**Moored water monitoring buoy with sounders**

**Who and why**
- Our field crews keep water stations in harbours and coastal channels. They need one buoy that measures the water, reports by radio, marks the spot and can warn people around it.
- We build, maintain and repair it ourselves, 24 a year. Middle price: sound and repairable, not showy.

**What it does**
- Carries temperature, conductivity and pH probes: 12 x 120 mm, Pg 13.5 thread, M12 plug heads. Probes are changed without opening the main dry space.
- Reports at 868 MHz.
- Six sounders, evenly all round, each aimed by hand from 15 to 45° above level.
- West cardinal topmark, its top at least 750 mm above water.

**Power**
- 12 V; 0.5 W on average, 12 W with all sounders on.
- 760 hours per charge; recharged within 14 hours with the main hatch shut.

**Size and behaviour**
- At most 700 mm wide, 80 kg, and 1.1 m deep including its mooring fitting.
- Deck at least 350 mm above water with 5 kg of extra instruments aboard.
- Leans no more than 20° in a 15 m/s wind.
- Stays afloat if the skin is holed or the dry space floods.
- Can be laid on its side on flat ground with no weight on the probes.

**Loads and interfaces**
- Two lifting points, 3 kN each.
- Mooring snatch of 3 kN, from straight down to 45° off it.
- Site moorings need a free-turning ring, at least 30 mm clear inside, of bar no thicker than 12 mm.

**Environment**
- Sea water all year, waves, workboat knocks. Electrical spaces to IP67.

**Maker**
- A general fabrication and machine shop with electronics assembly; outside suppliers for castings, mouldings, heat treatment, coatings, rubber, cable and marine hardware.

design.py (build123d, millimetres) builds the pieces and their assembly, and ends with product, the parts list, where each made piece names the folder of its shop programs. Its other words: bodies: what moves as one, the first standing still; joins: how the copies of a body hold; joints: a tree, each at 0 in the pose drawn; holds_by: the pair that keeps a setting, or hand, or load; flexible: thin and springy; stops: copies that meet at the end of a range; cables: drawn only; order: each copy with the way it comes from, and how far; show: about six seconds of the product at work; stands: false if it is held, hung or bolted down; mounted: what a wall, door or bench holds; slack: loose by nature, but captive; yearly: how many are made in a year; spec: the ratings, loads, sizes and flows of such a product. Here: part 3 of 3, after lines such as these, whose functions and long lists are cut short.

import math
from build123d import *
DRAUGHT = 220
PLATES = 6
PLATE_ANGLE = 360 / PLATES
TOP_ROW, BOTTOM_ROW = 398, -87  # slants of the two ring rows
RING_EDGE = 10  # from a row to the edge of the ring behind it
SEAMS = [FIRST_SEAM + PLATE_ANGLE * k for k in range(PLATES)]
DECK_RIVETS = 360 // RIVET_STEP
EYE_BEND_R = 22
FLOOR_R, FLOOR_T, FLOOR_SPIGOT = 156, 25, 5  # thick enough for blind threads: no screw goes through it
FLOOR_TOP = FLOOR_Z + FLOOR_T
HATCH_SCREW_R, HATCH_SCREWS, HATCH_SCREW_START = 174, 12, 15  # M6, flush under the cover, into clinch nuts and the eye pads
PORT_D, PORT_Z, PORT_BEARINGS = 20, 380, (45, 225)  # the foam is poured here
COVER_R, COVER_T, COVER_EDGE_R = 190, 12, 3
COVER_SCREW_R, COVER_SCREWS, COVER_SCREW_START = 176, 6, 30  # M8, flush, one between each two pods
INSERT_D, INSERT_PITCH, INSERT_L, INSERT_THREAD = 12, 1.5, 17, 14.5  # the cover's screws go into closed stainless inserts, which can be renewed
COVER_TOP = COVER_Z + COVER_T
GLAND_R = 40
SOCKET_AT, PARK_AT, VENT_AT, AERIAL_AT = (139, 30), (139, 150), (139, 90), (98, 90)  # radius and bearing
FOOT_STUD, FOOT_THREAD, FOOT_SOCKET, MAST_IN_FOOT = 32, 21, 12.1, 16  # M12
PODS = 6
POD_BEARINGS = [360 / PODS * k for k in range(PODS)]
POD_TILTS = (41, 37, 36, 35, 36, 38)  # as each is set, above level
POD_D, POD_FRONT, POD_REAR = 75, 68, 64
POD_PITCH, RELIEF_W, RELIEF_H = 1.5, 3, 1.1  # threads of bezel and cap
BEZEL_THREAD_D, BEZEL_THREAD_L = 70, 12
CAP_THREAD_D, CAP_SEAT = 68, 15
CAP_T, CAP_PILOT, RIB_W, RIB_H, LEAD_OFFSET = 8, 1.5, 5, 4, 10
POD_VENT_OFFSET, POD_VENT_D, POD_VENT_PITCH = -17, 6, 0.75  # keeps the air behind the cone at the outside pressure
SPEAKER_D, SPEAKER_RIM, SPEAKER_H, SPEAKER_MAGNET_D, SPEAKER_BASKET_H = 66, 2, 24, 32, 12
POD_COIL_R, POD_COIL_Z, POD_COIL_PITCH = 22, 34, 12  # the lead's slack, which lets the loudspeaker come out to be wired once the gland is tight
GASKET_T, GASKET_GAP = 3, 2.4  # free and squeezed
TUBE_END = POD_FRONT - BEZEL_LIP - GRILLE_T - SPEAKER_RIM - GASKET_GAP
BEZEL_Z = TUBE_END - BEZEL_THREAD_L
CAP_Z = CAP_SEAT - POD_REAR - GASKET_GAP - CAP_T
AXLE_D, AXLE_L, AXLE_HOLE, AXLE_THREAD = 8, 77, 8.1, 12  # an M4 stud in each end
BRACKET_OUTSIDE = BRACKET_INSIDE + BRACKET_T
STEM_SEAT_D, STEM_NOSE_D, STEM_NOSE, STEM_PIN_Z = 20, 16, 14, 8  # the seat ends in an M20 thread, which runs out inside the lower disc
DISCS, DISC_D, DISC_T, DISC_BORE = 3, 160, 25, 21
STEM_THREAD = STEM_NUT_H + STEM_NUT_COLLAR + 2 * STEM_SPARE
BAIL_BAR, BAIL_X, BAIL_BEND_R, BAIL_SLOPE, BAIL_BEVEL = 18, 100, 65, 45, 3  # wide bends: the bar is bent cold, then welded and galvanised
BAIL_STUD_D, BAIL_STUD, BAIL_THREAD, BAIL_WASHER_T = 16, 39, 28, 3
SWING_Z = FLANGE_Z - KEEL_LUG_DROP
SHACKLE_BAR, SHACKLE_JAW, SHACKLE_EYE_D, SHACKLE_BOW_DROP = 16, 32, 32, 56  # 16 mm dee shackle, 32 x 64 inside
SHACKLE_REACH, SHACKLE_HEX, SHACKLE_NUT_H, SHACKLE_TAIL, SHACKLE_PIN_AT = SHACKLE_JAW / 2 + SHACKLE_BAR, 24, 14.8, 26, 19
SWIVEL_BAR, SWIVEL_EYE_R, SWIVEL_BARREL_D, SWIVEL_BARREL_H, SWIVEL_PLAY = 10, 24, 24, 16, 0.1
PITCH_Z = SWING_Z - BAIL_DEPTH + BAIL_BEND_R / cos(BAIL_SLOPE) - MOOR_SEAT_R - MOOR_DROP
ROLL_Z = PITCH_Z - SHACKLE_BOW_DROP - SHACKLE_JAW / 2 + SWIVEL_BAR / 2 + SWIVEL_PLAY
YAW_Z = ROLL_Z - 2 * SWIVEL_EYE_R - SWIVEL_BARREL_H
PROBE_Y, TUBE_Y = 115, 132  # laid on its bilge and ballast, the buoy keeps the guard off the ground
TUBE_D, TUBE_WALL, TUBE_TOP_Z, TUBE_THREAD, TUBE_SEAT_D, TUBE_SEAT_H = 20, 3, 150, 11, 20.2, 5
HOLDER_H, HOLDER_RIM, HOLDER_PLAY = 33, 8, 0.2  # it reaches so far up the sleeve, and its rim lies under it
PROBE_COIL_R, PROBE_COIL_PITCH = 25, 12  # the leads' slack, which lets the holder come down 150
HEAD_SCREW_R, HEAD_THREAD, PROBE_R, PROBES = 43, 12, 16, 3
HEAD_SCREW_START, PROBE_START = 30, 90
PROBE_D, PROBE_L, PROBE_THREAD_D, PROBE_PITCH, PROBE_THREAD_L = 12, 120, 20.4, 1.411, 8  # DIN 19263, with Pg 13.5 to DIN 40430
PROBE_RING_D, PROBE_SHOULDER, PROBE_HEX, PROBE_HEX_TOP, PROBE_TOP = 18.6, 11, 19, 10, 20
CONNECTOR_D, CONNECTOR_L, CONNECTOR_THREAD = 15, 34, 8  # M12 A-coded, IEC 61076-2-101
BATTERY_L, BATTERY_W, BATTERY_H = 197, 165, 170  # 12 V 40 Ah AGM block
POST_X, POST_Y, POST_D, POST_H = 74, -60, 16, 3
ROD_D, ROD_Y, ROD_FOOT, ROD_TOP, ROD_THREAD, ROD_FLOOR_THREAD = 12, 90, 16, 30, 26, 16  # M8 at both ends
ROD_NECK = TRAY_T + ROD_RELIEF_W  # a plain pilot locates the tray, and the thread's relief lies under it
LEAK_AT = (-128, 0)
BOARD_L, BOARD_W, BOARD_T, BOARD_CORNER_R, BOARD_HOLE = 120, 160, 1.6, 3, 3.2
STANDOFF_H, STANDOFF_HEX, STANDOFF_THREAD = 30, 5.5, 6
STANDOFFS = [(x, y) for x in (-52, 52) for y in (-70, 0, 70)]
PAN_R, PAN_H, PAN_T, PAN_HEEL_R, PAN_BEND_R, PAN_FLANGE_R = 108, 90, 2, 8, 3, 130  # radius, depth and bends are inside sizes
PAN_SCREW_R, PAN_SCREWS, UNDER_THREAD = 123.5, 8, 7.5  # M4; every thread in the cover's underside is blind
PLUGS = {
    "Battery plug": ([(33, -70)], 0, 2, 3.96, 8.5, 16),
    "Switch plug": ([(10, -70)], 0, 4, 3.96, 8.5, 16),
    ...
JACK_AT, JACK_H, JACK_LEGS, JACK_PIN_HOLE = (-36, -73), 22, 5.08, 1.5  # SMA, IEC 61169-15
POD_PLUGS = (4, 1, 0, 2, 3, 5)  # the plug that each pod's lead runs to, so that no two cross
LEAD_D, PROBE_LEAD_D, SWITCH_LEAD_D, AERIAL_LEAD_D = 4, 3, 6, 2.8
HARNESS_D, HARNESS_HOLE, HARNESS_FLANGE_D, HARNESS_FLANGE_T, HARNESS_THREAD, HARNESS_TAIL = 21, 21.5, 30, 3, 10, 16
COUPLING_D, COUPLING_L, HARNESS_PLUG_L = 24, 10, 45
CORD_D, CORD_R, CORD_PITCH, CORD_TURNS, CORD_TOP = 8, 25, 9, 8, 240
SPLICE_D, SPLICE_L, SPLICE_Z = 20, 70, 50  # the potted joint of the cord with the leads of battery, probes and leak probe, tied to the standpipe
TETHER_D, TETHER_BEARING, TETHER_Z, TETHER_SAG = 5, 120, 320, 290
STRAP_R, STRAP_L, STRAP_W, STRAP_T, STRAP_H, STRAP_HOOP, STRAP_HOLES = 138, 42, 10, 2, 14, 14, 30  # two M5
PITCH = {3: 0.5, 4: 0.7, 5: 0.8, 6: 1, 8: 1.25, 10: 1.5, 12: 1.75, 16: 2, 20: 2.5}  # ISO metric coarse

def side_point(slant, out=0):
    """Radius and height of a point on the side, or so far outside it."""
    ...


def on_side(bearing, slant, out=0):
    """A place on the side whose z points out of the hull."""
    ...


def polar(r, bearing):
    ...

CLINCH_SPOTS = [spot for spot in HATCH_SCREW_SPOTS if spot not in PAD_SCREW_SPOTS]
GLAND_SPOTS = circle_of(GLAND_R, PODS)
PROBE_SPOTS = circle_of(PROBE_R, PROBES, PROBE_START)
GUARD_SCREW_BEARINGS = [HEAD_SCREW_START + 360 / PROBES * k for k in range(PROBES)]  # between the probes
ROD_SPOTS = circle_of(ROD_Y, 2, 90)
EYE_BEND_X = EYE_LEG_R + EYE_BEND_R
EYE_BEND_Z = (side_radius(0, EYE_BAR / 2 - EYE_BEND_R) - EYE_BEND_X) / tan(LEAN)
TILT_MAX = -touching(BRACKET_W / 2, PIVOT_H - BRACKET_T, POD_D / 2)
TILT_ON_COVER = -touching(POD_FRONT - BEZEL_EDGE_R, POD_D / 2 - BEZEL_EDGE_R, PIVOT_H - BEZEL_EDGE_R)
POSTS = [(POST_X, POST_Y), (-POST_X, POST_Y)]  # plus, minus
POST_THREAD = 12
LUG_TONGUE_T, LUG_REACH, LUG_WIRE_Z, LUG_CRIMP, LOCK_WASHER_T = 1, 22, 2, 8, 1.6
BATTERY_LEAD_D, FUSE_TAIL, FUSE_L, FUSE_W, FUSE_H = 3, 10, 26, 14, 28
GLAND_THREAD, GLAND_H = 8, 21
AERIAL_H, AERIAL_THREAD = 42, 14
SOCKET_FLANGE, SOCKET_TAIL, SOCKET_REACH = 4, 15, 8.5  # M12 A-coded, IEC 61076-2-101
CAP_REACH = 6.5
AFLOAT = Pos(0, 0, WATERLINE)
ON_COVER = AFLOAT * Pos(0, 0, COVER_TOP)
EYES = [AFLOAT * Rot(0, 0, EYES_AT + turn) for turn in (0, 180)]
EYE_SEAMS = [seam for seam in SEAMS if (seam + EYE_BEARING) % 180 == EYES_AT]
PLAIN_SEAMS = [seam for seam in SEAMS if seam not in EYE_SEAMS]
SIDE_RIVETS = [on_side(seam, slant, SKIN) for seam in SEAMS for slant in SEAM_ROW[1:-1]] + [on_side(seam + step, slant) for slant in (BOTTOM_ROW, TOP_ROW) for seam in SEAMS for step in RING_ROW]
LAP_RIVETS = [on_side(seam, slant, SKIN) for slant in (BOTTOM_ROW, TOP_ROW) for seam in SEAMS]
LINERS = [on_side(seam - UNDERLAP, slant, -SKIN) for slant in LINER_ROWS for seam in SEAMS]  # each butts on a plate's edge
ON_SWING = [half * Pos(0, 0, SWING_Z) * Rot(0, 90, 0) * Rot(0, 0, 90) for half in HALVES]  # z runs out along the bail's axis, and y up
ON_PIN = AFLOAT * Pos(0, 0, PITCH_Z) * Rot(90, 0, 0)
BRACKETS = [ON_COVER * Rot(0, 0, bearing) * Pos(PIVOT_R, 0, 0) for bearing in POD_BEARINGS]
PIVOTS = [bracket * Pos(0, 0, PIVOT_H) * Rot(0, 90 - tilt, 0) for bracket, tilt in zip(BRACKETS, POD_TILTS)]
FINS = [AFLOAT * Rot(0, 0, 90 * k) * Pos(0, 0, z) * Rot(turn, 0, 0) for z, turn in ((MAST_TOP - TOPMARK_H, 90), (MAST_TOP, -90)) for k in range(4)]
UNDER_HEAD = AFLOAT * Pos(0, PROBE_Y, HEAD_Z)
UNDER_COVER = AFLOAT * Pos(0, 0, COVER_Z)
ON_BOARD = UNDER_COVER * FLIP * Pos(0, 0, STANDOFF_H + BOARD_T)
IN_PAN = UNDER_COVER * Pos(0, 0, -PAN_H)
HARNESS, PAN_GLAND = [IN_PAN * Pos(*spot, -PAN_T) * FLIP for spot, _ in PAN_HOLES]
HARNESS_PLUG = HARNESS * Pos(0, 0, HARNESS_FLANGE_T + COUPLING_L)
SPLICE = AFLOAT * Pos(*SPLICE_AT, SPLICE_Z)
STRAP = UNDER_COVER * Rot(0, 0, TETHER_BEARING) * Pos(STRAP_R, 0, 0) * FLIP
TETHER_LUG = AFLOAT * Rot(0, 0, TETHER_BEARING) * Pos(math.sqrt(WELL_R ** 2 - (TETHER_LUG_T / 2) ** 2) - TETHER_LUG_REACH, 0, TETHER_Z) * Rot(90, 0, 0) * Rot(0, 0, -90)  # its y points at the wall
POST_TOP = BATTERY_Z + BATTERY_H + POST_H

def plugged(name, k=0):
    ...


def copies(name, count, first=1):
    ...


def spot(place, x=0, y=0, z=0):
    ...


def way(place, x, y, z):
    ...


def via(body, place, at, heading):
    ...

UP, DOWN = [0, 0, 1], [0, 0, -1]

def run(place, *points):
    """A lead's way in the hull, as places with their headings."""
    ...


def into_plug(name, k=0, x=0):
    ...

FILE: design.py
def pod_lead(k):
    """Its slack lies coiled in the pod; from the cover's gland it runs between cover and board, and round the board's edge to its plug."""
    pod, pivot, bearing = f"pod {k + 1}", PIVOTS[k], POD_BEARINGS[k]
    terminal = (SPEAKER_MAGNET_D / 2 + 5, 0, TUBE_END + GASKET_GAP - SPEAKER_BASKET_H)
    fall = POD_COIL_PITCH / (2 * math.pi * POD_COIL_R)
    inside = [via(pod, pivot, terminal, DOWN)]
    inside += [via(pod, pivot * Rot(0, 0, turn), (POD_COIL_R, 0, POD_COIL_Z - POD_COIL_PITCH * turn / 360), (0, 1, -fall)) for turn in range(60, 360, 60)]
    inside += [via(pod, pivot, at, DOWN) for at in ((POD_COIL_R, 0, AXLE_D / 2), (LEAD_OFFSET, 0, CAP_Z + CAP_T + GLAND_H + 5), (LEAD_OFFSET, 0, CAP_Z - 3))]
    drip_loop = [via("hull", ON_COVER * Rot(0, 0, bearing + turn), (r, 0, z), heading) for turn, r, z, heading in
                 ((13, 72, 16, (-0.5, 1, 0)), (36, 70, 36, (0, 0.6, 1)), (53, 57, 62, (-1, 0.7, 0)), (60, GLAND_R, 30, DOWN), (60, GLAND_R, -COVER_T - 2, DOWN))]
    (x, y), plug_x, edge = GLAND_SPOTS[(k + 1) % PODS], PLUGS["Pod plug"][0][POD_PLUGS[k]][0], -BOARD_W / 2
    past_glands = [((1.35 * x, y - 22, -18), (0, -1, 0)), ((1.45 * x, -y, -18), (0, -1, 0))] if y > 1 else [(((x + plug_x) / 2, y - 20, -18), (plug_x - x, -30, 0))]
    round_edge = [((plug_x, edge + 2, -18), (0, -1, 0)), *[((plug_x, edge - 18, z), DOWN) for z in (-38, -50)], ((plug_x, edge - 5, -63), (0, 1, 0))]
    return inside + drip_loop + run(UNDER_COVER, *past_glands, *round_edge) + into_plug("Pod plug", POD_PLUGS[k])


def probe_lead(k):
    """Its slack lies coiled in the sleeve; then it goes up the standpipe and into the splice."""
    start, low = PROBE_START + 120 * k, HOLDER_H + PROBE_TOP + CONNECTOR_L - CONNECTOR_THREAD
    side, ahead = polar(2, start)
    rise = PROBE_COIL_PITCH / (2 * math.pi * PROBE_COIL_R)
    points = run(UNDER_HEAD, ((*PROBE_SPOTS[k], low), UP))
    points += [via("hull", UNDER_HEAD * Rot(0, 0, bearing), (PROBE_COIL_R, 0, low + 16 + PROBE_COIL_PITCH * (bearing - start) / 360), (0, 1, rise)) for bearing in range(start + 60, PROBE_START + 720, 60)]
    points += run(AFLOAT, *[((side, TUBE_Y + ahead, z), UP) for z in (-DRAUGHT - 4, 0, TUBE_TOP_Z + GLAND_H + 3)])
    over = TUBE_TOP_Z + GLAND_H - SPLICE_Z
    return points + run(SPLICE, ((side - 8, ahead + 2, over + 16), (1, 0, 0)), ((side + 4, ahead + 3, over), DOWN), ((side + 2, ahead + 4, SPLICE_L), DOWN))


def battery_lead(k):
    x, y = POSTS[k]
    y += LUG_REACH + (FUSE_TAIL + FUSE_L, 0)[k]
    pole = (3, -3)[k]
    points = run(AFLOAT, ((x, y, POST_TOP + LUG_WIRE_Z), (0, 1, 0)), ((0.8 * x, y + 45, POST_TOP + 25), (-x / 100, 1, 0.2)))
    return points + run(SPLICE, ((pole, -25, -30), (0, 1, 0)), ((pole, -3, -8), UP), ((pole, -3, 0), UP))


def pigtail(name, start, bearing, x=0):
    """From the harness socket to the board, in a loop that lets the pan come down to be unplugged."""
    plug = (UNDER_COVER.inverse() * plugged(name) * Pos(x, 0, 0)).position
    loop = Vector(*polar(55, bearing))
    home = Vector(plug.X, plug.Y) - loop
    near = Vector(plug.X, plug.Y) - 14 * home.normalized()
    points = run(IN_PAN, ((*start, HARNESS_TAIL - PAN_T), UP), ((*polar(20, bearing), 28), outward(bearing)), ((loop.X, loop.Y, 22), tuple(home.normalized() + loop.normalized())), ((near.X, near.Y, 20), tuple(home)))
    return points + into_plug(name, x=x)


def outward(bearing):
    return [*polar(1, bearing), 0]


PIGTAILS = [(2.5, "red plastic", pigtail("Battery plug", (4, 2), 10, 2)), (2.5, "black plastic", pigtail("Battery plug", (2, 5), 20, -2)),
            (3, "grey plastic", pigtail("Probe plug", (0, -4), 250)), (2, "blue plastic", pigtail("Leak plug", (-4, 2), 175))]
CORD_BOTTOM = CORD_TOP - CORD_TURNS * CORD_PITCH
SPIRAL_CORD = [
    via("hull", HARNESS_PLUG, (0, 0, HARNESS_PLUG_L), UP),
    *[via("hull", AFLOAT * Pos(-CORD_R, CORD_R, 0) * Rot(0, 0, 90 * k), (CORD_R, 0, CORD_TOP - CORD_PITCH * k / 4), (0, 2 * math.pi * CORD_R, -CORD_PITCH)) for k in range(4 * CORD_TURNS + 1)],
    *run(SPLICE, ((-2, -42, CORD_BOTTOM - SPLICE_Z - 6), (0.1, 1, -0.1)), ((0, -4, SPLICE_L + 4), DOWN), ((0, -4, SPLICE_L), DOWN))]
LEAK_LEAD = run(AFLOAT, ((*LEAK_AT, FLOOR_TOP + 6), UP), ((-125, 40, -60), (0, 0.3, 1)), ((-60, 108, 15), (1, 0.2, 0))) + run(SPLICE, ((-12, -18, -28), (1, 0.5, 0)), ((0, 3, -8), UP), ((0, 3, 0), UP))

AERIAL_LEAD = run(UNDER_COVER, *[((*polar(*AERIAL_AT), z), DOWN) for z in (COVER_T - AERIAL_THREAD, -50)], ((-18, 86, -79), (-3, -2, 0))) + run(ON_BOARD, *[((*JACK_AT, JACK_H + rise), DOWN) for rise in (8, 0)])
SWITCH_LEAD = [
    *run(UNDER_COVER, *[((*polar(*SOCKET_AT), z), DOWN) for z in (COVER_T - SOCKET_TAIL, -PAN_H)], ((100, 5, -PAN_H - 58), (-1, -2, 0))),
    *[via("hull", PAN_GLAND, (0, 0, z), DOWN) for z in (GLAND_H + 6, -GLAND_THREAD)],
    *run(IN_PAN, ((69, -12, 29), (0.2, 1, 0)), ((70, 35, 12), (-0.4, 1, -0.2)), ((34, 64, 9), (-1, 0.3, 0))), *into_plug("Switch plug")]
# A nylon rope, 700 between its bowlines in the eye strap and the lug
TETHER = [
    *run(STRAP, ((3, -3, STRAP_H + 28), (0.3, 0, -1)), ((8.5, 0, STRAP_H + 2), DOWN), ((0, 0, STRAP_H - 6), (-1, 0, 0)), ((-8.5, 0, STRAP_H + 2), UP), ((-2, -10, STRAP_H + 40), (0, -0.4, 1))),
    *run(TETHER_LUG, ((0, -3, 32), (1, 0, 0)), ((TETHER_SAG - 20, -3, 36), (1, 0, 0)), ((TETHER_SAG, -3, 14), DOWN), ((TETHER_SAG - 20, -3, -10), (-1, 0, 0)),
         ((22, 0, -11), (-1, 0, 0)), ((0, 0, -5), UP), ((0, 0, 5), UP), ((30, 0, 8), (1, 0, -0.3)))]
# A light line, tied to a bracket and a lifting eye; its tail hangs to the water
LANYARD = [via("hull", BRACKETS[1], (0, BRACKET_OUTSIDE, 16), (0, 1, 0)), *[via("hull", EYES[0], at, heading) for at, heading in (
    ((188, -8, COVER_TOP + 3), (1, -0.2, 0)), ((226, -11, 428), (1, 0, -0.5)), ((251, -10, 408), (1, 0.2, -1)), ((261, 0, 400), (0, 1, -0.3)),
    ((272, 6, 388), (0.7, 0, -1)), ((283, 0, 350), (0, -0.2, -1)), ((274, -8, 337), (-1, -0.3, 0)), ((263, -12, 362), (-0.3, 0, 1)), ((255, -16, 398), (-0.3, -0.6, 1)), ((254, -26, 392), (0.3, -0.3, -1)),
    ((266, -22, 320), (0.14, 0, -1)), ((311, -20, 0), (0.14, 0, -1)))]]

# Supply: a 12 V 40 Ah battery with a 7.5 A fuse at its plus post, by red and black 1.5 mm2 leads to the splice, and by spiral cord and harness socket to J1 and its 4 A fuse. The hull is no part of the circuit.
# The cord's seven cores: battery plus and minus, the probes' supply, return and bus pair, and the leak probe, which shares their return.
# Stop: all load current runs from J2 up to pins 1 and 2 of the switch socket and through the bridging plug; pulling the plug cuts everything, and the cap then seals the socket.
# Charging: at 3 A and 14.4 V through pins 3 and 4 of that socket, J2 and both fuses, with the cover on. The relief vent is unscrewed meanwhile, so that the well is open to the air. This isn't safe yet: the vent's hole is too small for the gas, and no switch blocks charging while the vent is in.
# The socket's lead is crossed: pin 1 to J2.3, pin 2 to J2.4, pin 3 (the charger's minus) to J2.1, pin 4 (its plus) to J2.2.
# +5V from two 2 A converters: six class-D MOSFET bridges (0.6 A peak; a tone of 1.5 W at 60% pulse width, no DC), each to one 8 ohm loudspeaker by its white lead from J3 to J8.
# +12V behind a 1 A fuse and a MOSFET switch, 60 mA: three RS-485 probes on one biased bus, from J9 by the cord and their grey leads.
# +3V3 from a converter, 150 mA at most: controller, tilt sensor, leak probe (from J10 by the cord and its blue lead), radio (aerial by the coaxial lead from J11).
# With the probes on a quarter of the time and the pods a fiftieth, it takes 0.5 W; under 11.5 V the controller leaves both off.
CABLES = [
    *[{"d": LEAD_D, "finish": "white plastic", "through": pod_lead(k)} for k in range(PODS)],
    *[{"d": PROBE_LEAD_D, "finish": "grey plastic", "through": probe_lead(k)} for k in range(PROBES)],
    *[{"d": BATTERY_LEAD_D, "finish": colour, "through": battery_lead(k)} for k, colour in enumerate(("red plastic", "black plastic"))],
    {"d": CORD_D, "finish": "black rubber", "through": SPIRAL_CORD},
    *[{"d": d, "finish": colour, "through": points} for d, colour, points in PIGTAILS],
    {"d": SWITCH_LEAD_D, "finish": "black rubber", "through": SWITCH_LEAD},
    {"d": AERIAL_LEAD_D, "finish": "black plastic", "through": AERIAL_LEAD},
    {"d": 2, "finish": "blue plastic", "through": LEAK_LEAD},
    {"d": TETHER_D, "finish": "#d8d4c4 plastic", "through": TETHER},
    {"d": 2, "finish": "#b02a30 plastic", "through": LANYARD},
]


# ---------------------------------------------------------------- order of assembly

def put(names, heading=None, travel=30, **more):
    return {"put": [names] if isinstance(names, str) else names, **({"from": heading, "travel": travel} if heading else {}), **more}


def plate(k):
    seam = SEAMS[k]
    return f"Eye plate-{EYE_SEAMS.index(seam) + 1}" if seam in EYE_SEAMS else f"Hull plate-{PLAIN_SEAMS.index(seam) + 1}"


def lay_plate(k):
    return put(plate(k), outward(SEAMS[k] + PLATE_ANGLE / 2), 120)


def set_rivets(name, places, lowest):
    """Those of the bottom's row, or all the others."""
    rows = {}
    for copy, place in zip(copies(name, len(places)), places):
        if (place.position.Z < side_point(BOTTOM_ROW + RING_EDGE)[1]) == lowest:
            rows.setdefault(tuple(way(place, 0, 0, 1)), []).append(copy)
    return [put(names, list(heading), 10) for heading, names in rows.items()]


def drive_liners(first, down):
    return [put(f"Seam liner-{k + 1}", way(LINERS[k], down, 0, 0), 25) for k in range(first, first + PLATES)]


def eye_steps(k):
    """A straight driver reaches these screws while the hull has no bottom."""
    n, inward = k + 1, way(EYES[k] * on_side(0, 0), 0, 0, -1)
    return [put(f"Eye pad-{n}", DOWN), put(f"Eye foot screw-{n}", DOWN), put(f"Eye doubler-{n}", inward, 10), put(copies("Eye side screw", 2, 2 * n - 1), inward, 20)]


def pod_steps(k):
    n, pivot = k + 1, PIVOTS[k]
    ahead, behind, left, right = way(pivot, 0, 0, 1), way(pivot, 0, 0, -1), way(pivot, 0, 1, 0), way(pivot, 0, -1, 0)
    steps = [
        {"group": f"cap {n}", "steps": [put(f"Pod cap-{n}"), put(f"Pod gland-{n}", ahead, 15), put(f"Pod vent-{n}", behind, 15)]},
        {"group": f"pod {n}", "steps": [
            put(f"Pod tube-{n}"), put(f"Pod axle-{n}", left, 85), put(f"Rear gasket-{n}", behind, 20), put(f"@cap {n}", behind, 45),
            put(f"Front gasket-{n}", ahead, 10), put(f"Loudspeaker-{n}", ahead, 30), put(f"Pod grille-{n}", ahead, 10), put(f"Pod bezel-{n}", ahead, 25)]},
        put(f"@pod {n}", way(BRACKETS[k], 1, 0, 1), 90), put(copies("Friction washer", 2, 2 * n - 1), UP, 20)]
    for end, heading in ((2 * n - 1, left), (2 * n, right)):
        steps += [put(f"Pivot stud-{end}", heading, 22), put(f"Wave washer-{end}", heading, 8), put(f"Pivot nut-{end}", heading, 8)]
    return steps


def swing_steps(k):
    n = k + 1
    return [put(f"Bail pin-{n}", outward(180 * k), 80), put(f"Bail washer-{n}", outward(180 * n), 29), put(f"Bail nut-{n}", outward(180 * n), 26)]


ON_THE_BOARD = [*[copy for name, plug in PLUGS.items() for copy in copies(name, len(plug[0]))], "Aerial jack-1"]
PROBE_COPIES = ["Temperature probe-1", "Conductivity probe-1", "pH probe-1"]
HATCH_NUTS = copies("Hatch nut", len(CLINCH_SPOTS))
ORDER = [
    put("Deck-1"), put(HATCH_NUTS, DOWN, 10), put("Shoulder ring-1", DOWN), put(copies("Deck rivet", DECK_RIVETS), UP, 10),
    lay_plate(3), lay_plate(2), lay_plate(1), lay_plate(0), lay_plate(5),
    put(plate(4), outward(SEAMS[4] + PLATE_ANGLE / 2), 120, turn={"at": [*polar(-35, SEAMS[4]), 0], "axis": UP, "angle": 5}),  # the last one is tucked under the first one's lap
    *drive_liners(PLATES, -1), *set_rivets("Lap rivet", LAP_RIVETS, False), *set_rivets("Side rivet", SIDE_RIVETS, False),
    put(copies("Lifting eye", 2), UP, 90), *eye_steps(0), *eye_steps(1),
    put("Bottom-1", DOWN, 60), *drive_liners(0, 1),  # it is pushed up its cone on sealant to a depth gauge from the deck, and clocked with the well as a jig before its row is drilled
    *set_rivets("Lap rivet", LAP_RIVETS, True), *set_rivets("Side rivet", SIDE_RIVETS, True),  # held up from inside, through the hatch
    {"group": "well", "steps": [  # the ring slides on the tube: it is tacked while the well stands in its own hull, so that floor and ring both seat, and welded bolted to a flat plate
        put("Well floor-1"), put("Probe tube-1", UP), put("Well tube-1", UP, 340), put("Tether lug-1", outward(TETHER_BEARING + 180)), put("Hatch ring-1", UP),
        put(copies("Keel dowel", 2), DOWN), put(copies("Guide pin", 2), UP)]},
    put("@well", UP, 660), put(copies("Hatch screw", HATCH_SCREWS), UP), put(copies("Cover insert", COVER_SCREWS), UP), put(copies("Anode", 2), DOWN), put(copies("Anode screw", 2), DOWN),
    put("Foam-1", in_place="poured"), *[put(f"Port plug-{k + 1}", outward(bearing + 180), 10) for k, bearing in enumerate(PORT_BEARINGS)],
    put("Lead bush-1", DOWN), put("Probe gland-1", UP, 300),  # the probes' leads are pushed up the straight standpipe once, and stay when a probe is changed
    {"group": "sleeve", "steps": [put("Probe head-1"), put("Head seal-1", UP, 10)]},
    put("@sleeve", DOWN), put(copies("Head washer", PROBES), DOWN, 130), put(copies("Head screw", PROBES), DOWN, 155),
    {"group": "probes", "steps": [
        put("Probe holder-1"), put("Holder seal-1", UP, 20), put(copies("Probe seal", PROBES), UP, 20), put(PROBE_COPIES, UP, 140), put(copies("Probe connector", PROBES), UP, 15)]},
    put("@probes", DOWN, 90), put("Probe guard-1", DOWN, 130),
    *[put(f"Guard screw-{k + 1}", outward(bearing), 20) for k, bearing in enumerate(GUARD_SCREW_BEARINGS)],
    put("Leak probe-1", UP, 640), put("Splice-1", path=[[0, -SPLICE_D, 0], [0, 0, 400]]), put(copies("Splice tie", 2), in_place="tied"),
    put("Battery tray-1", UP, 640), put(copies("Tie rod", 2), UP, 640), put("Battery-1", UP, 640),
    {"group": "bar", "steps": [put("Battery bar-1"), put(copies("Battery pad", 2), DOWN)]}, put("@bar", UP, 460), put(copies("Battery nut", 2), UP, 460),
    {"group": "fuse", "steps": [put("Ring terminal-1"), put("Battery fuse-1", outward(90), 12)]},
    put("@fuse", UP, 460), put("Ring terminal-2", UP, 460), *[put(copies(name, 2), UP, 460) for name in ("Terminal washer", "Terminal screw", "Terminal boot")],
    # Only the headers go on here: each plug gets its contacts once its lead is through the glands, and is pushed on before the pan closes
    {"group": "controller", "steps": [put("Controller board-1"), put(ON_THE_BOARD, DOWN)]},
    {"group": "pan", "steps": [
        put("Controller pan-1"), put(["Harness socket-1", "Pan gland-1"], DOWN, 20), put(["Harness nut-1", "Gland nut-1"], UP, 100), put("Desiccant-1", UP, 100)]},
    {"group": "mast", "steps": [put("Mast foot-1"), put("Mast-1", UP), *[put(f"Topmark fin-{k + 1}", outward(90 * k)) for k in range(len(FINS))]]},
    {"group": "cover", "steps": [
        put("Cover-1"), put(copies("Cover gland", PODS), UP, 15), put(["Relief vent-1", "Aerial-1", "Switch socket-1", "Socket cap-1"], UP, 20), put(copies("Pod bracket", PODS), UP),
        put(copies("Bracket screw", 2 * PODS), UP, 15), put("Mast seal-1", UP, 10), put("@mast", UP, 40), put("Foot washer-1", DOWN), put("Foot nut-1", DOWN),
        *[step for k in range(PODS) for step in pod_steps(k)],
        put("Eye strap-1", DOWN), put(copies("Strap screw", 2), DOWN), put(copies("Standoff", len(STANDOFFS)), DOWN), put("@controller", DOWN), put(copies("Board screw", len(STANDOFFS)), DOWN),
        put("Pan seal-1", DOWN, 70), put("@pan", DOWN, 80), put(copies("Pan screw", PAN_SCREWS), DOWN, 110), put("Harness plug-1", DOWN, 15)]},
    put("Cover seal-1", UP, 10), put("@cover", UP, 170), put(copies("Cover screw", COVER_SCREWS), UP),
    {"group": "keel", "steps": [put("Stem flange-1"), put("Stem-1", DOWN, 15), put(copies("Keel lug", 2), DOWN)]},
    put("@keel", DOWN), put(copies("Keel washer", 4), DOWN), put(copies("Keel screw", 4), DOWN, 40),
    *[put(name, DOWN, 135) for name in ("Upper stem washer-1", *copies("Ballast disc", DISCS), "Lower stem washer-1", "Ballast nut-1")], put("Lock pin-1", outward(270), 35),
    {"group": "bail", "steps": [
        put("Bail-1"), put(copies("Bail eye", 2), UP), put("Mooring eye-1", DOWN), put(["Bail bush-1", "Bail bush-4"], outward(180), 15), put(["Bail bush-2", "Bail bush-3"], outward(0), 15),
        put("Eye bush-1", way(ON_PIN, 0, 0, -1), 15), put("Eye bush-2", way(ON_PIN, 0, 0, 1), 15)]},
    put("@bail", DOWN, 450), *swing_steps(0), *swing_steps(1),
    {"group": "mooring", "steps": [put("Shackle-1"), put(["Upper swivel eye-1", "Lower swivel eye-1"], path=[[0, (SHACKLE_BAR + SWIVEL_BAR) / 2 - SWIVEL_EYE_R, 0], [0, 0, 120]],
                                                         turn={"at": spot(AFLOAT, z=PITCH_Z - SHACKLE_BOW_DROP), "axis": [1, 0, 0], "angle": 90})]},
    put("@mooring", DOWN, 50), put("Shackle pin-1", way(ON_PIN, 0, 0, 1), 95), put("Shackle nut-1", way(ON_PIN, 0, 0, -1)), put("Shackle split pin-1", DOWN, 35),
    put("Bridging plug-1", UP, 15),
]


def placed(steps):
    return [name for step in steps for name in (placed(step["steps"]) if "group" in step else step["put"]) if name[0] != "@"]


POD_PIECES = ("Pod tube", "Pod axle", "Front gasket", "Loudspeaker", "Pod grille", "Pod bezel", "Rear gasket", "Pod cap", "Pod gland", "Pod vent")
BODIES = {
    "mooring": ["Lower swivel eye-1"],  # the site's rope and sinker hang on it
    "swivel": ["Upper swivel eye-1"],
    "shackle": ["Shackle-1", "Shackle pin-1", "Shackle nut-1", "Shackle split pin-1"],
    "bail": ["Bail-1", *copies("Bail eye", 2), *copies("Bail bush", 4), "Mooring eye-1", *copies("Eye bush", 2)],
    **{f"pod {n}": [*[f"{name}-{n}" for name in POD_PIECES], *[c for name in ("Friction washer", "Wave washer", "Pivot stud", "Pivot nut") for c in copies(name, 2, 2 * n - 1)]] for n in range(1, PODS + 1)},
}
BODIES["hull"] = [name for name in placed(ORDER) if not any(name in body for body in BODIES.values())]

SHEET, BAR, STAINLESS, STEEL, RUBBER = "aluminium 5052-H32", "aluminium 6061-T6", "stainless steel 316", "structural steel S355", "rubber EPDM"
# The hull is coated once it is riveted, heads and all: two coats of epoxy, then yellow, which under water is a copper-free antifouling; each piece lists the whole coat
YELLOW, BLACK, WHITE = "#e9b830 paint", "#1c2022 paint", "#f0efea paint"
WHITE_PLASTIC, GALVANISED = "#f0efea plastic", "zinc steel"
SHACKLE_NAME = "safety dee shackle 16 mm with bolt and nut, 32 x 64 inside, hot-dip galvanised, 1500 kg"
HARNESS_NAME = "circular panel socket, 7 poles, 15 A, IP68, M21 x 1 with gasket and nut"
SWIVEL_NAME = "ring swivel of 10 mm bar, eyes 38 inside, hot-dip galvanised, 700 kg"


def thread(male, d, pitch, start, end):
    return {"male": male, "d": d, "pitch": pitch, "from": list(start), "to": list(end)}


def made(folder, material, finish, *threads):
    return {"folder": folder, "material": material, "finish": finish, **({"threads": list(threads)} if threads else {})}


def bought(name, material, finish, grams, *threads):
    return {"bought": name, "material": material, "finish": finish, "grams": grams, **({"threads": list(threads)} if threads else {})}


def a4(name, finish="stainless steel"):
    return {"bought": name, "material": STAINLESS, "finish": finish}


def entry(d, length=GLAND_THREAD):
    return thread(True, d, 1.5, (0, 0, 0), (0, 0, -length))


def water_probe(kind):
    return bought(f"{kind} probe 12 x 120, Pg 13.5, M12 plug head, RS-485, 12 V 20 mA, IP68", "PPS-GF40", "black plastic", 60,
                  thread(True, PROBE_THREAD_D, PROBE_PITCH, (0, 0, 0), (0, 0, -PROBE_THREAD_L)), thread(True, 12, 1, (0, 0, PROBE_HEX_TOP), (0, 0, PROBE_TOP)))


def opened_split_pin():
    return {**bought("opened split pin ISO1234 4 x 25, in 16 mm pin, stainless A4", STAINLESS, "stainless steel", 2.9), "set": True}  # its legs are opened once it is in


def jst(series, ways, amps):
    return bought(f"JST {series} header and keyed plug, {ways} ways, {amps} A", "PA6", "white plastic", ways / 2)


def aim(*tilts):
    return {f"pod {k + 1} tilt": tilt - POD_TILTS[k] for k, tilt in enumerate(tilts)}


product = {
    "name": "Moored monitoring buoy with six sounder pods",
    "yearly": 24,
    "pieces": {
        "Hull plate": made("hull_plate", SHEET, YELLOW),
        "Eye plate": made("eye_plate", SHEET, YELLOW),
        "Shoulder ring": made("shoulder_ring", SHEET, YELLOW),
        "Bottom": made("bottom", SHEET, YELLOW),
        "Deck": made("deck", SHEET, YELLOW),
        "Seam liner": made("seam_liner", SHEET, YELLOW),
        "Hatch ring": made("hatch_ring", SHEET, YELLOW),
        "Lifting eye": made("lifting_eye", STAINLESS, YELLOW),
        "Eye pad": made("eye_pad", SHEET, "aluminium"),
        "Eye doubler": made("eye_doubler", SHEET, "aluminium"),
        "Well tube": made("well_tube", SHEET, "aluminium"),
        "Well floor": made("well_floor", SHEET, "aluminium", *[thread(False, 8, PITCH[8], (x, y, FLOOR_T), (x, y, FLOOR_T - ROD_FLOOR_THREAD)) for x, y in ROD_SPOTS]),
        "Stem flange": made("stem_flange", STEEL, GALVANISED),
        "Stem": made("stem", STEEL, GALVANISED, thread(True, STEM_SEAT_D, PITCH[STEM_SEAT_D], (0, 0, STEM_NOSE), (0, 0, STEM_NOSE + STEM_THREAD))),
        "Ballast disc": made("ballast_disc", "mild steel S235", GALVANISED),
        "Mooring eye": made("mooring_eye", STEEL, GALVANISED),
        "Eye bush": made("eye_bush", "acetal (POM)", "black plastic"),
        "Probe tube": made("probe_tube", BAR, "aluminium"),
        "Probe head": made("probe_head", "PVC", "dark grey plastic"),
        "Probe guard": made("probe_guard", "PVC", "dark grey plastic"),
        "Battery tray": made("battery_tray", SHEET, "aluminium"),
        "Tie rod": made("tie_rod", STAINLESS, "stainless steel", thread(True, 8, PITCH[8], (0, 0, -ROD_NECK), (0, 0, -ROD_FOOT)),
                        thread(True, 8, PITCH[8], (0, 0, BATTERY_H + ROD_TOP - ROD_THREAD), (0, 0, BATTERY_H + ROD_TOP))),
        "Battery bar": made("battery_bar", SHEET, "aluminium"),
        "Battery pad": made("battery_pad", RUBBER, "black rubber"),
        "Controller board": made("controller_board", "FR4", "green"),
        "Cover": made("cover", SHEET, "#262e32 paint"),
        "Mast foot": made("mast_foot", STEEL, BLACK, thread(True, 12, PITCH[12], (0, 0, FOOT_THREAD - FOOT_STUD), (0, 0, -FOOT_STUD))),
        "Mast": made("mast", STEEL, BLACK),
        "Topmark fin": made("topmark_fin", STEEL, BLACK),
        "Pod bracket": made("pod_bracket", SHEET, WHITE),
        "Pod tube": made("pod_tube", "PVC", WHITE_PLASTIC, thread(True, BEZEL_THREAD_D, POD_PITCH, (0, 0, BEZEL_Z + RELIEF_W), (0, 0, TUBE_END)),
                         thread(False, CAP_THREAD_D, POD_PITCH, (0, 0, -POD_REAR), (0, 0, CAP_SEAT - POD_REAR))),
        "Pod bezel": made("pod_bezel", "PVC", WHITE_PLASTIC, thread(False, BEZEL_THREAD_D, POD_PITCH, (0, 0, BEZEL_Z), (0, 0, TUBE_END))),
        "Pod cap": made("pod_cap", "PVC", WHITE_PLASTIC, thread(True, CAP_THREAD_D, POD_PITCH, (0, 0, 0), (0, 0, CAP_T - CAP_PILOT))),
        "Pod axle": made("pod_axle", STAINLESS, "stainless steel"),
        "Pod grille": made("pod_grille", SHEET, "#d9dadc paint"),
        "Front gasket": made("pod_gasket", RUBBER, "black rubber"),
        "Rear gasket": made("pod_gasket", RUBBER, "black rubber"),
        "Keel lug": made("keel_lug", STEEL, GALVANISED),
        "Bail": made("bail", STEEL, GALVANISED),
        "Bail eye": made("bail_eye", STEEL, GALVANISED),
        "Bail bush": made("bail_bush", "acetal (POM)", "black plastic"),
        "Bail pin": made("bail_pin", STAINLESS, "stainless steel", thread(True, BAIL_STUD_D, PITCH[BAIL_STUD_D], (0, 0, BAIL_THREAD - BAIL_STUD), (0, 0, -BAIL_STUD))),
        "Probe holder": made("probe_holder", "PVC", "dark grey plastic"),
        "Controller pan": made("controller_pan", SHEET, "aluminium"),
        "Tether lug": made("tether_lug", SHEET, "aluminium"),

        # Every screw, stud and insert in metal that has no locking nut or washer goes in with threadlocker, which also seals it; only the cover's screws get PTFE paste
        "Side rivet": {"bought": "RIVET 4x4", "material": SHEET, "finish": YELLOW},
        "Deck rivet": {"bought": "RIVET 4x4", "material": SHEET, "finish": YELLOW},
        "Lap rivet": {"bought": "RIVET 4x6", "material": SHEET, "finish": YELLOW},
        "Foam": bought("two-part polyurethane pouring resin, rises to a rigid closed-cell fill of 32 kg/m3", "polyurethane resin", "#e8c860", 3400),
        "Port plug": bought("blind rubber plug for a 20 mm hole", RUBBER, "black rubber", 2),
        "Cover insert": bought("closed-end threaded insert M8 in M12 x 1.5, 17 long, stainless A4", STAINLESS, "stainless steel", 8,
                               thread(True, INSERT_D, INSERT_PITCH, (0, 0, 0), (0, 0, -INSERT_L)), thread(False, 8, PITCH[8], (0, 0, 0), (0, 0, -INSERT_THREAD))),
        "Hatch screw": a4("ISO10642 M6x25"), "Hatch nut": a4("CLINCH M6"), "Guide pin": a4("ISO2338 8x45"), "Eye side screw": a4("ISO4762 M5x12"), "Eye foot screw": a4("ISO4762 M6x25"),
        "Keel screw": a4("ISO4017 M10x30"), "Keel washer": a4("ISO7089 M10"), "Keel dowel": a4("ISO2338 10x30"),
        "Anode": bought("zinc disc anode 70 x 20 with a steel insert for M8, MIL-A-18001", "zinc", "zinc", 480), "Anode screw": a4("ISO4762 M8x25"),
        "Upper stem washer": a4("ISO7089 M20"), "Lower stem washer": a4("ISO7089 M20"), "Ballast nut": a4("ISO7040 M20"),
        "Bail washer": a4("ISO7089 M16"), "Bail nut": a4("ISO7040 M16"),
        "Lock pin": opened_split_pin(), "Shackle split pin": opened_split_pin(),
        "Shackle": bought(SHACKLE_NAME, STEEL, GALVANISED, 400),
        "Shackle pin": bought(SHACKLE_NAME, STEEL, GALVANISED, 180, thread(True, SHACKLE_BAR, 2, (0, 0, 4 - SHACKLE_REACH), (0, 0, -SHACKLE_REACH - SHACKLE_TAIL))),
        "Shackle nut": bought(SHACKLE_NAME, STEEL, GALVANISED, 34, thread(False, SHACKLE_BAR, 2, (0, 0, 0), (0, 0, SHACKLE_NUT_H))),
        "Upper swivel eye": bought(SWIVEL_NAME, STEEL, GALVANISED, 130), "Lower swivel eye": bought(SWIVEL_NAME, STEEL, GALVANISED, 150),
        "Probe gland": bought("cable gland M16 x 1.5 with a three-hole seal for 3 mm leads, nylon, IP68", "PA6", "black plastic", 7, entry(16)),
        "Lead bush": bought("push-in cable bush for a 14 mm hole, nylon", "PA6", "black plastic", 0.5),
        "Head screw": a4("ISO4762 M5x25"), "Head washer": a4("ISO7089 M5"), "Guard screw": a4("ISO7380 M4x16"),
        "Head seal": {"bought": "ORING 64x3", "material": RUBBER}, "Holder seal": {"bought": "ORING 55x3", "material": RUBBER}, "Probe seal": {"bought": "ORING 12x3", "material": RUBBER},
        "Probe connector": bought("moulded cable socket M12 A, 4 pins, straight, on 1.2 m of 3 mm lead, IP68", "TPU", "black plastic", 12, thread(False, 12, 1, (0, 0, 0), (0, 0, -CONNECTOR_THREAD))),
        "Temperature probe": water_probe("temperature"), "Conductivity probe": water_probe("conductivity"), "pH probe": water_probe("pH"),
        "Battery": bought("sealed lead-acid AGM battery 12 V 40 Ah, 197 x 165 x 170, M6 terminals, two carrying handles", "ABS", "dark grey plastic", 13000,
                          *[thread(False, 6, 1, (x, y, BATTERY_H + POST_H), (x, y, BATTERY_H + POST_H - POST_THREAD)) for x, y in POSTS]),
        "Ring terminal": bought("crimp ring terminal M6 for 1.5 mm2, tinned", "copper", "tin", 1.5), "Terminal screw": a4("ISO4762 M6x12"),
        "Battery fuse": bought("splash-proof in-line holder with a 7.5 A mini blade fuse, 32 V, 1.5 mm2 tails", "PVC", "black plastic", 12),
        "Terminal boot": bought("insulating boot for an M6 battery terminal", RUBBER, "black rubber", 3),
        "Terminal washer": bought("spring lock washer M6, DIN 127 B, 6.1 x 11.8 x 1.6", "stainless spring steel 301", "stainless steel", 0.8),
        "Battery nut": bought("flanged nylon-insert nut M8, DIN 6926, stainless A4", STAINLESS, "stainless steel", 8, thread(False, 8, PITCH[8], (0, 0, 0), (0, 0, 8))),
        "Standoff": bought("brass hexagon spacer 30 long, with an M3 stud and an M3 thread of 6", "brass C360", "brass", 6.7,
                           thread(True, 3, PITCH[3], (0, 0, 0), (0, 0, -STANDOFF_THREAD)), thread(False, 3, PITCH[3], (0, 0, STANDOFF_H), (0, 0, STANDOFF_H - STANDOFF_THREAD))),
        "Board screw": a4("ISO7380 M3x6"), "Pan screw": a4("ISO4762 M4x8"), "Pan seal": {"bought": "ORING 228x3", "material": "rubber NBR"},
        "Desiccant": bought("self-adhesive silica gel sachet, 10 g, in polyester fleece", "PET", "white plastic", 11),
        "Pan gland": bought("cable gland M12 x 1.5, cable 3 to 6.5 mm, nylon, IP68", "PA6", "black plastic", 4, entry(12)),
        "Gland nut": bought("lock nut M12 x 1.5 for a cable gland, nylon", "PA6", "black plastic", 1, thread(False, 12, 1.5, (0, 0, 0), (0, 0, 5))),
        "Harness socket": bought(HARNESS_NAME, "PA6-GF30", "black plastic", 18, thread(True, HARNESS_D, 1, (0, 0, 0), (0, 0, -HARNESS_THREAD)),
                                 thread(True, COUPLING_D, 2, (0, 0, HARNESS_FLANGE_T), (0, 0, HARNESS_FLANGE_T + COUPLING_L))),
        "Harness nut": bought(HARNESS_NAME, "PA6-GF30", "black plastic", 2, thread(False, HARNESS_D, 1, (0, 0, 0), (0, 0, 4))),
        "Harness plug": bought("circular keyed cable plug, 7 poles, 15 A, IP68, on a spiral cord of 7 x 0.75 mm2 that stretches to 1.3 m", "PA6-GF30", "black plastic", 30,
                               thread(False, COUPLING_D, 2, (0, 0, 0), (0, 0, 2 - COUPLING_L))),
        "Splice": bought("cast-resin cable joint 20 x 70 with crimp connectors, IP68", "polyurethane resin", "black plastic", 30),
        "Splice tie": {**bought("nylon tie 4.8 wide and 200 long, drawn round two pieces of 20", "PA6", "white plastic", 1), "flexible": True},
        "Eye strap": bought("eye strap 42 x 10 for two M5, stainless A4", STAINLESS, "stainless steel", 10), "Strap screw": a4("ISO4762 M5x8"),
        "Battery plug": jst("VH", 2, 10), "Switch plug": jst("VH", 4, 10), "Pod plug": jst("XH", 2, 3), "Probe plug": jst("XH", 4, 3), "Leak plug": jst("XH", 2, 3),
        "Aerial jack": bought("SMA jack, upright, for a board, with crimp plug for RG174", "brass C360", "gold", 5),
        "Leak probe": bought("self-adhesive two-electrode leak probe, 3.3 V", "ABS", "blue plastic", 3),
        "Cover seal": {"bought": "ORING 320x3.55", "material": "rubber NBR"}, "Mast seal": {"bought": "ORING 12x2.5", "material": "rubber NBR"},
        "Cover screw": a4("ISO10642 M8x25", "#262e32 paint"), "Foot washer": a4("ISO7089 M12"), "Foot nut": a4("ISO7040 M12"),
        "Cover gland": bought("cable gland M12 x 1.5, cable 3 to 6.5 mm, nylon, IP68", "PA6", "black plastic", 4, entry(12)),
        "Pod gland": bought("cable gland M12 x 1.5, cable 3 to 6.5 mm, nylon, IP68", "PA6", WHITE_PLASTIC, 4, entry(12)),
        "Relief vent": bought("membrane pressure relief vent M12 x 1.5, IP68", "PA6", "black plastic", 3, entry(12)),
        "Pod vent": bought("membrane pressure relief vent M6 x 0.75, IP68", "PA6", "grey plastic", 0.6, thread(True, POD_VENT_D, POD_VENT_PITCH, (0, 0, 0), (0, 0, -GLAND_THREAD))),
        "Aerial": bought("868 MHz stub aerial, M12 x 1.5 screw mount, with 0.2 m of RG174 lead, IP67", "ASA", "black plastic", 25, entry(12, AERIAL_THREAD)),
        "Switch socket": bought("circular connector M12 A, 4 pins, panel, front mount M16 x 1.5, 4 A, IP68, with 0.5 m of potted lead, for the stop plug and the charger", "PA6-GF30", "black plastic", 12,
                                entry(16, SOCKET_TAIL), thread(False, 12, 1, (0, 0, SOCKET_FLANGE), (0, 0, SOCKET_FLANGE - SOCKET_REACH))),
        "Bridging plug": bought("circular shorting plug M12 A, pins 1 and 2 bridged, 4 A, IP68", "PA6-GF30", "black plastic", 8, thread(True, 12, 1, (0, 0, 0), (0, 0, -SOCKET_REACH))),
        "Socket cap": bought("sealing cap for an M12 socket, IP68", "PA6-GF30", "black plastic", 3, thread(True, 12, 1, (0, 0, 0), (0, 0, -CAP_REACH))),
        "Loudspeaker": bought("waterproof loudspeaker 66 x 24, polyester cone, 8 ohm, 3 W, IP67", "ABS", "grey plastic", 85),
        "Bracket screw": a4("ISO7380 M5x10", WHITE), "Pivot stud": a4("ISO4026 M4x20"), "Pivot nut": a4("DIN1587 M4", WHITE),
        "Friction washer": {"bought": "NYLON M4"}, "Wave washer": {"bought": "DIN137 M4", "material": "stainless spring steel 301", "finish": "stainless steel"},
    },
    "bodies": BODIES,

    "joins": [
        *[["Well floor-1", other, "weld"] for other in ("Probe tube-1", "Well tube-1")], *[["Well tube-1", other, "weld"] for other in ("Hatch ring-1", "Tether lug-1")],  # TIG fillets, the plate warmed first; the ring's lies underneath
        *[[name, "Stem flange-1", "weld"] for name in ("Stem-1", *copies("Keel lug", 2))], *[[name, "Bail-1", "weld"] for name in ("Mooring eye-1", *copies("Bail eye", 2))],  # MAG, all round, in a jig
        ["Mast-1", "Mast foot-1", "weld"], *[[name, "Mast-1", "weld"] for name in copies("Topmark fin", len(FINS))],  # TIG
        # Marine polyurethane: every lap, and all that stands on or passes through the skin, is bedded in it; the keel's screws squeeze it out until the metal bears
        *[[plate(k), other, "glue"] for k in range(PLATES) for other in (plate((k + 1) % PLATES), "Shoulder ring-1", "Bottom-1")],
        *[[name, other, "glue"] for other, first in (("Bottom-1", 1), ("Shoulder ring-1", 1 + PLATES)) for name in copies("Seam liner", PLATES, first)],
        *[["Deck-1", other, "glue"] for other in ("Shoulder ring-1", "Hatch ring-1", *copies("Eye pad", 2))],
        *[["Bottom-1", other, "glue"] for other in ("Well floor-1", "Lead bush-1")],
        *[[f"Lifting eye-{n}", other, "glue"] for n in (1, 2) for other in ("Deck-1", f"Eye plate-{n}")],
        *[[f"Pod axle-{n}", f"Pod tube-{n}", "glue"] for n in range(1, PODS + 1)],  # epoxy
        ["Foam-1", "Well tube-1", "glue"],  # it sticks by itself to all that it meets
        ["Leak probe-1", "Well floor-1", "glue"], ["Desiccant-1", "Controller pan-1", "glue"], *[[name, "Battery bar-1", "glue"] for name in copies("Battery pad", 2)],  # self-adhesive
        *[[name, other, "tie"] for name in copies("Splice tie", 2) for other in ("Probe tube-1", "Splice-1")],
        *[[name, "Well tube-1", "snap"] for name in copies("Port plug", 2)],
        *[[copy, other, "press"] for name, other in (("Eye bush", "Mooring eye-1"), ("Keel dowel", "Well floor-1"), ("Guide pin", "Hatch ring-1"), ("Terminal boot", "Battery-1")) for copy in copies(name, 2)],
        *[[name, f"Bail eye-{k // 2 + 1}", "press"] for k, name in enumerate(copies("Bail bush", 4))],
        *[[name, "Deck-1", "press"] for name in HATCH_NUTS],  # self-clinching
        ["Ring terminal-1", "Battery fuse-1", "crimp"],
        *[[name, "Controller board-1", "solder"] for name in ON_THE_BOARD],
    ],
    "joints": [
        {"name": "yaw", "type": "hinge", "on": "mooring", "moves": "swivel", "at": spot(AFLOAT, z=YAW_Z), "axis": UP, "holds_by": "load"},
        {"name": "roll", "type": "hinge", "on": "swivel", "moves": "shackle", "at": spot(AFLOAT, z=ROLL_Z), "axis": [1, 0, 0], "slack": True, "holds_by": "load"},
        {"name": "pitch", "type": "hinge", "on": "shackle", "moves": "bail", "at": spot(ON_PIN), "axis": [0, 1, 0], "slack": True, "holds_by": "load"},
        {"name": "swing", "type": "hinge", "on": "bail", "moves": "hull", "at": spot(AFLOAT, z=SWING_Z), "axis": [1, 0, 0], "slack": True, "holds_by": "load"},
        *[{"name": f"pod {k + 1} tilt", "type": "hinge", "on": "hull", "moves": f"pod {k + 1}", "at": spot(pivot), "axis": way(pivot, 0, -1, 0),
           "range": [TILT_ON_COVER - POD_TILTS[k], TILT_MAX - POD_TILTS[k]], "holds_by": [f"Friction washer-{2 * k + 1}", f"Pod bracket-{k + 1}"]} for k, pivot in enumerate(PIVOTS)],
    ],
    "stops": [{"joint": f"pod {k + 1} tilt", "at": end - tilt, "between": [f"{name}-{k + 1}", other]}
              for k, tilt in enumerate(POD_TILTS) for name, (end, other) in (("Pod bezel", (TILT_ON_COVER, "Cover-1")), ("Pod tube", (TILT_MAX, f"Pod bracket-{k + 1}")))],
    "cables": CABLES,
    "order": ORDER,
    "show": [
        {"move": aim(*[TILT_MAX - 2] * PODS), "seconds": 1}, {"move": aim(*[15] * PODS), "seconds": 1}, {"move": aim(*POD_TILTS), "seconds": 0.7},
        {"move": {"roll": 25, "swing": -18, "pitch": 4, "yaw": 40}, "seconds": 1.2}, {"move": {"roll": -20, "swing": 14, "pitch": -5, "yaw": 110}, "seconds": 1.5},
        {"move": {"roll": 0, "swing": 0, "pitch": 0, "yaw": 180}, "seconds": 1.2},
    ],
    "stands": False,
    "mounted": ["Lower swivel eye-1"],  # the water carries the buoy, and the site's rope only tethers this eye
    "spec": {
        "grams": 68400,
        "volts": 12, "watts": 0.5, "run_hours": 760, "ip": 67,  # the watts are the mean; it takes 12 while all pods sound
        "loads": [{"on": name, "newtons": 3000, "way": UP, "at": spot(half, EYE_BEND_X, 0, EYE_BEND_Z + EYE_BEND_R)} for name, half in zip(copies("Lifting eye", 2), EYES)]
        + [{"on": "Mooring eye-1", "newtons": 3000, "way": DOWN, "at": spot(ON_PIN)}]  # a snatch of the rope, which the bail has swung into line with
        + [{"on": name, "newtons": 3000, "way": way(AFLOAT, 0, -1, -1), "at": spot(swing, z=BAIL_X)} for name, swing in zip(copies("Bail pin", 2), ON_SWING)],  # the same at 45 degrees, all on one pivot
    },
}
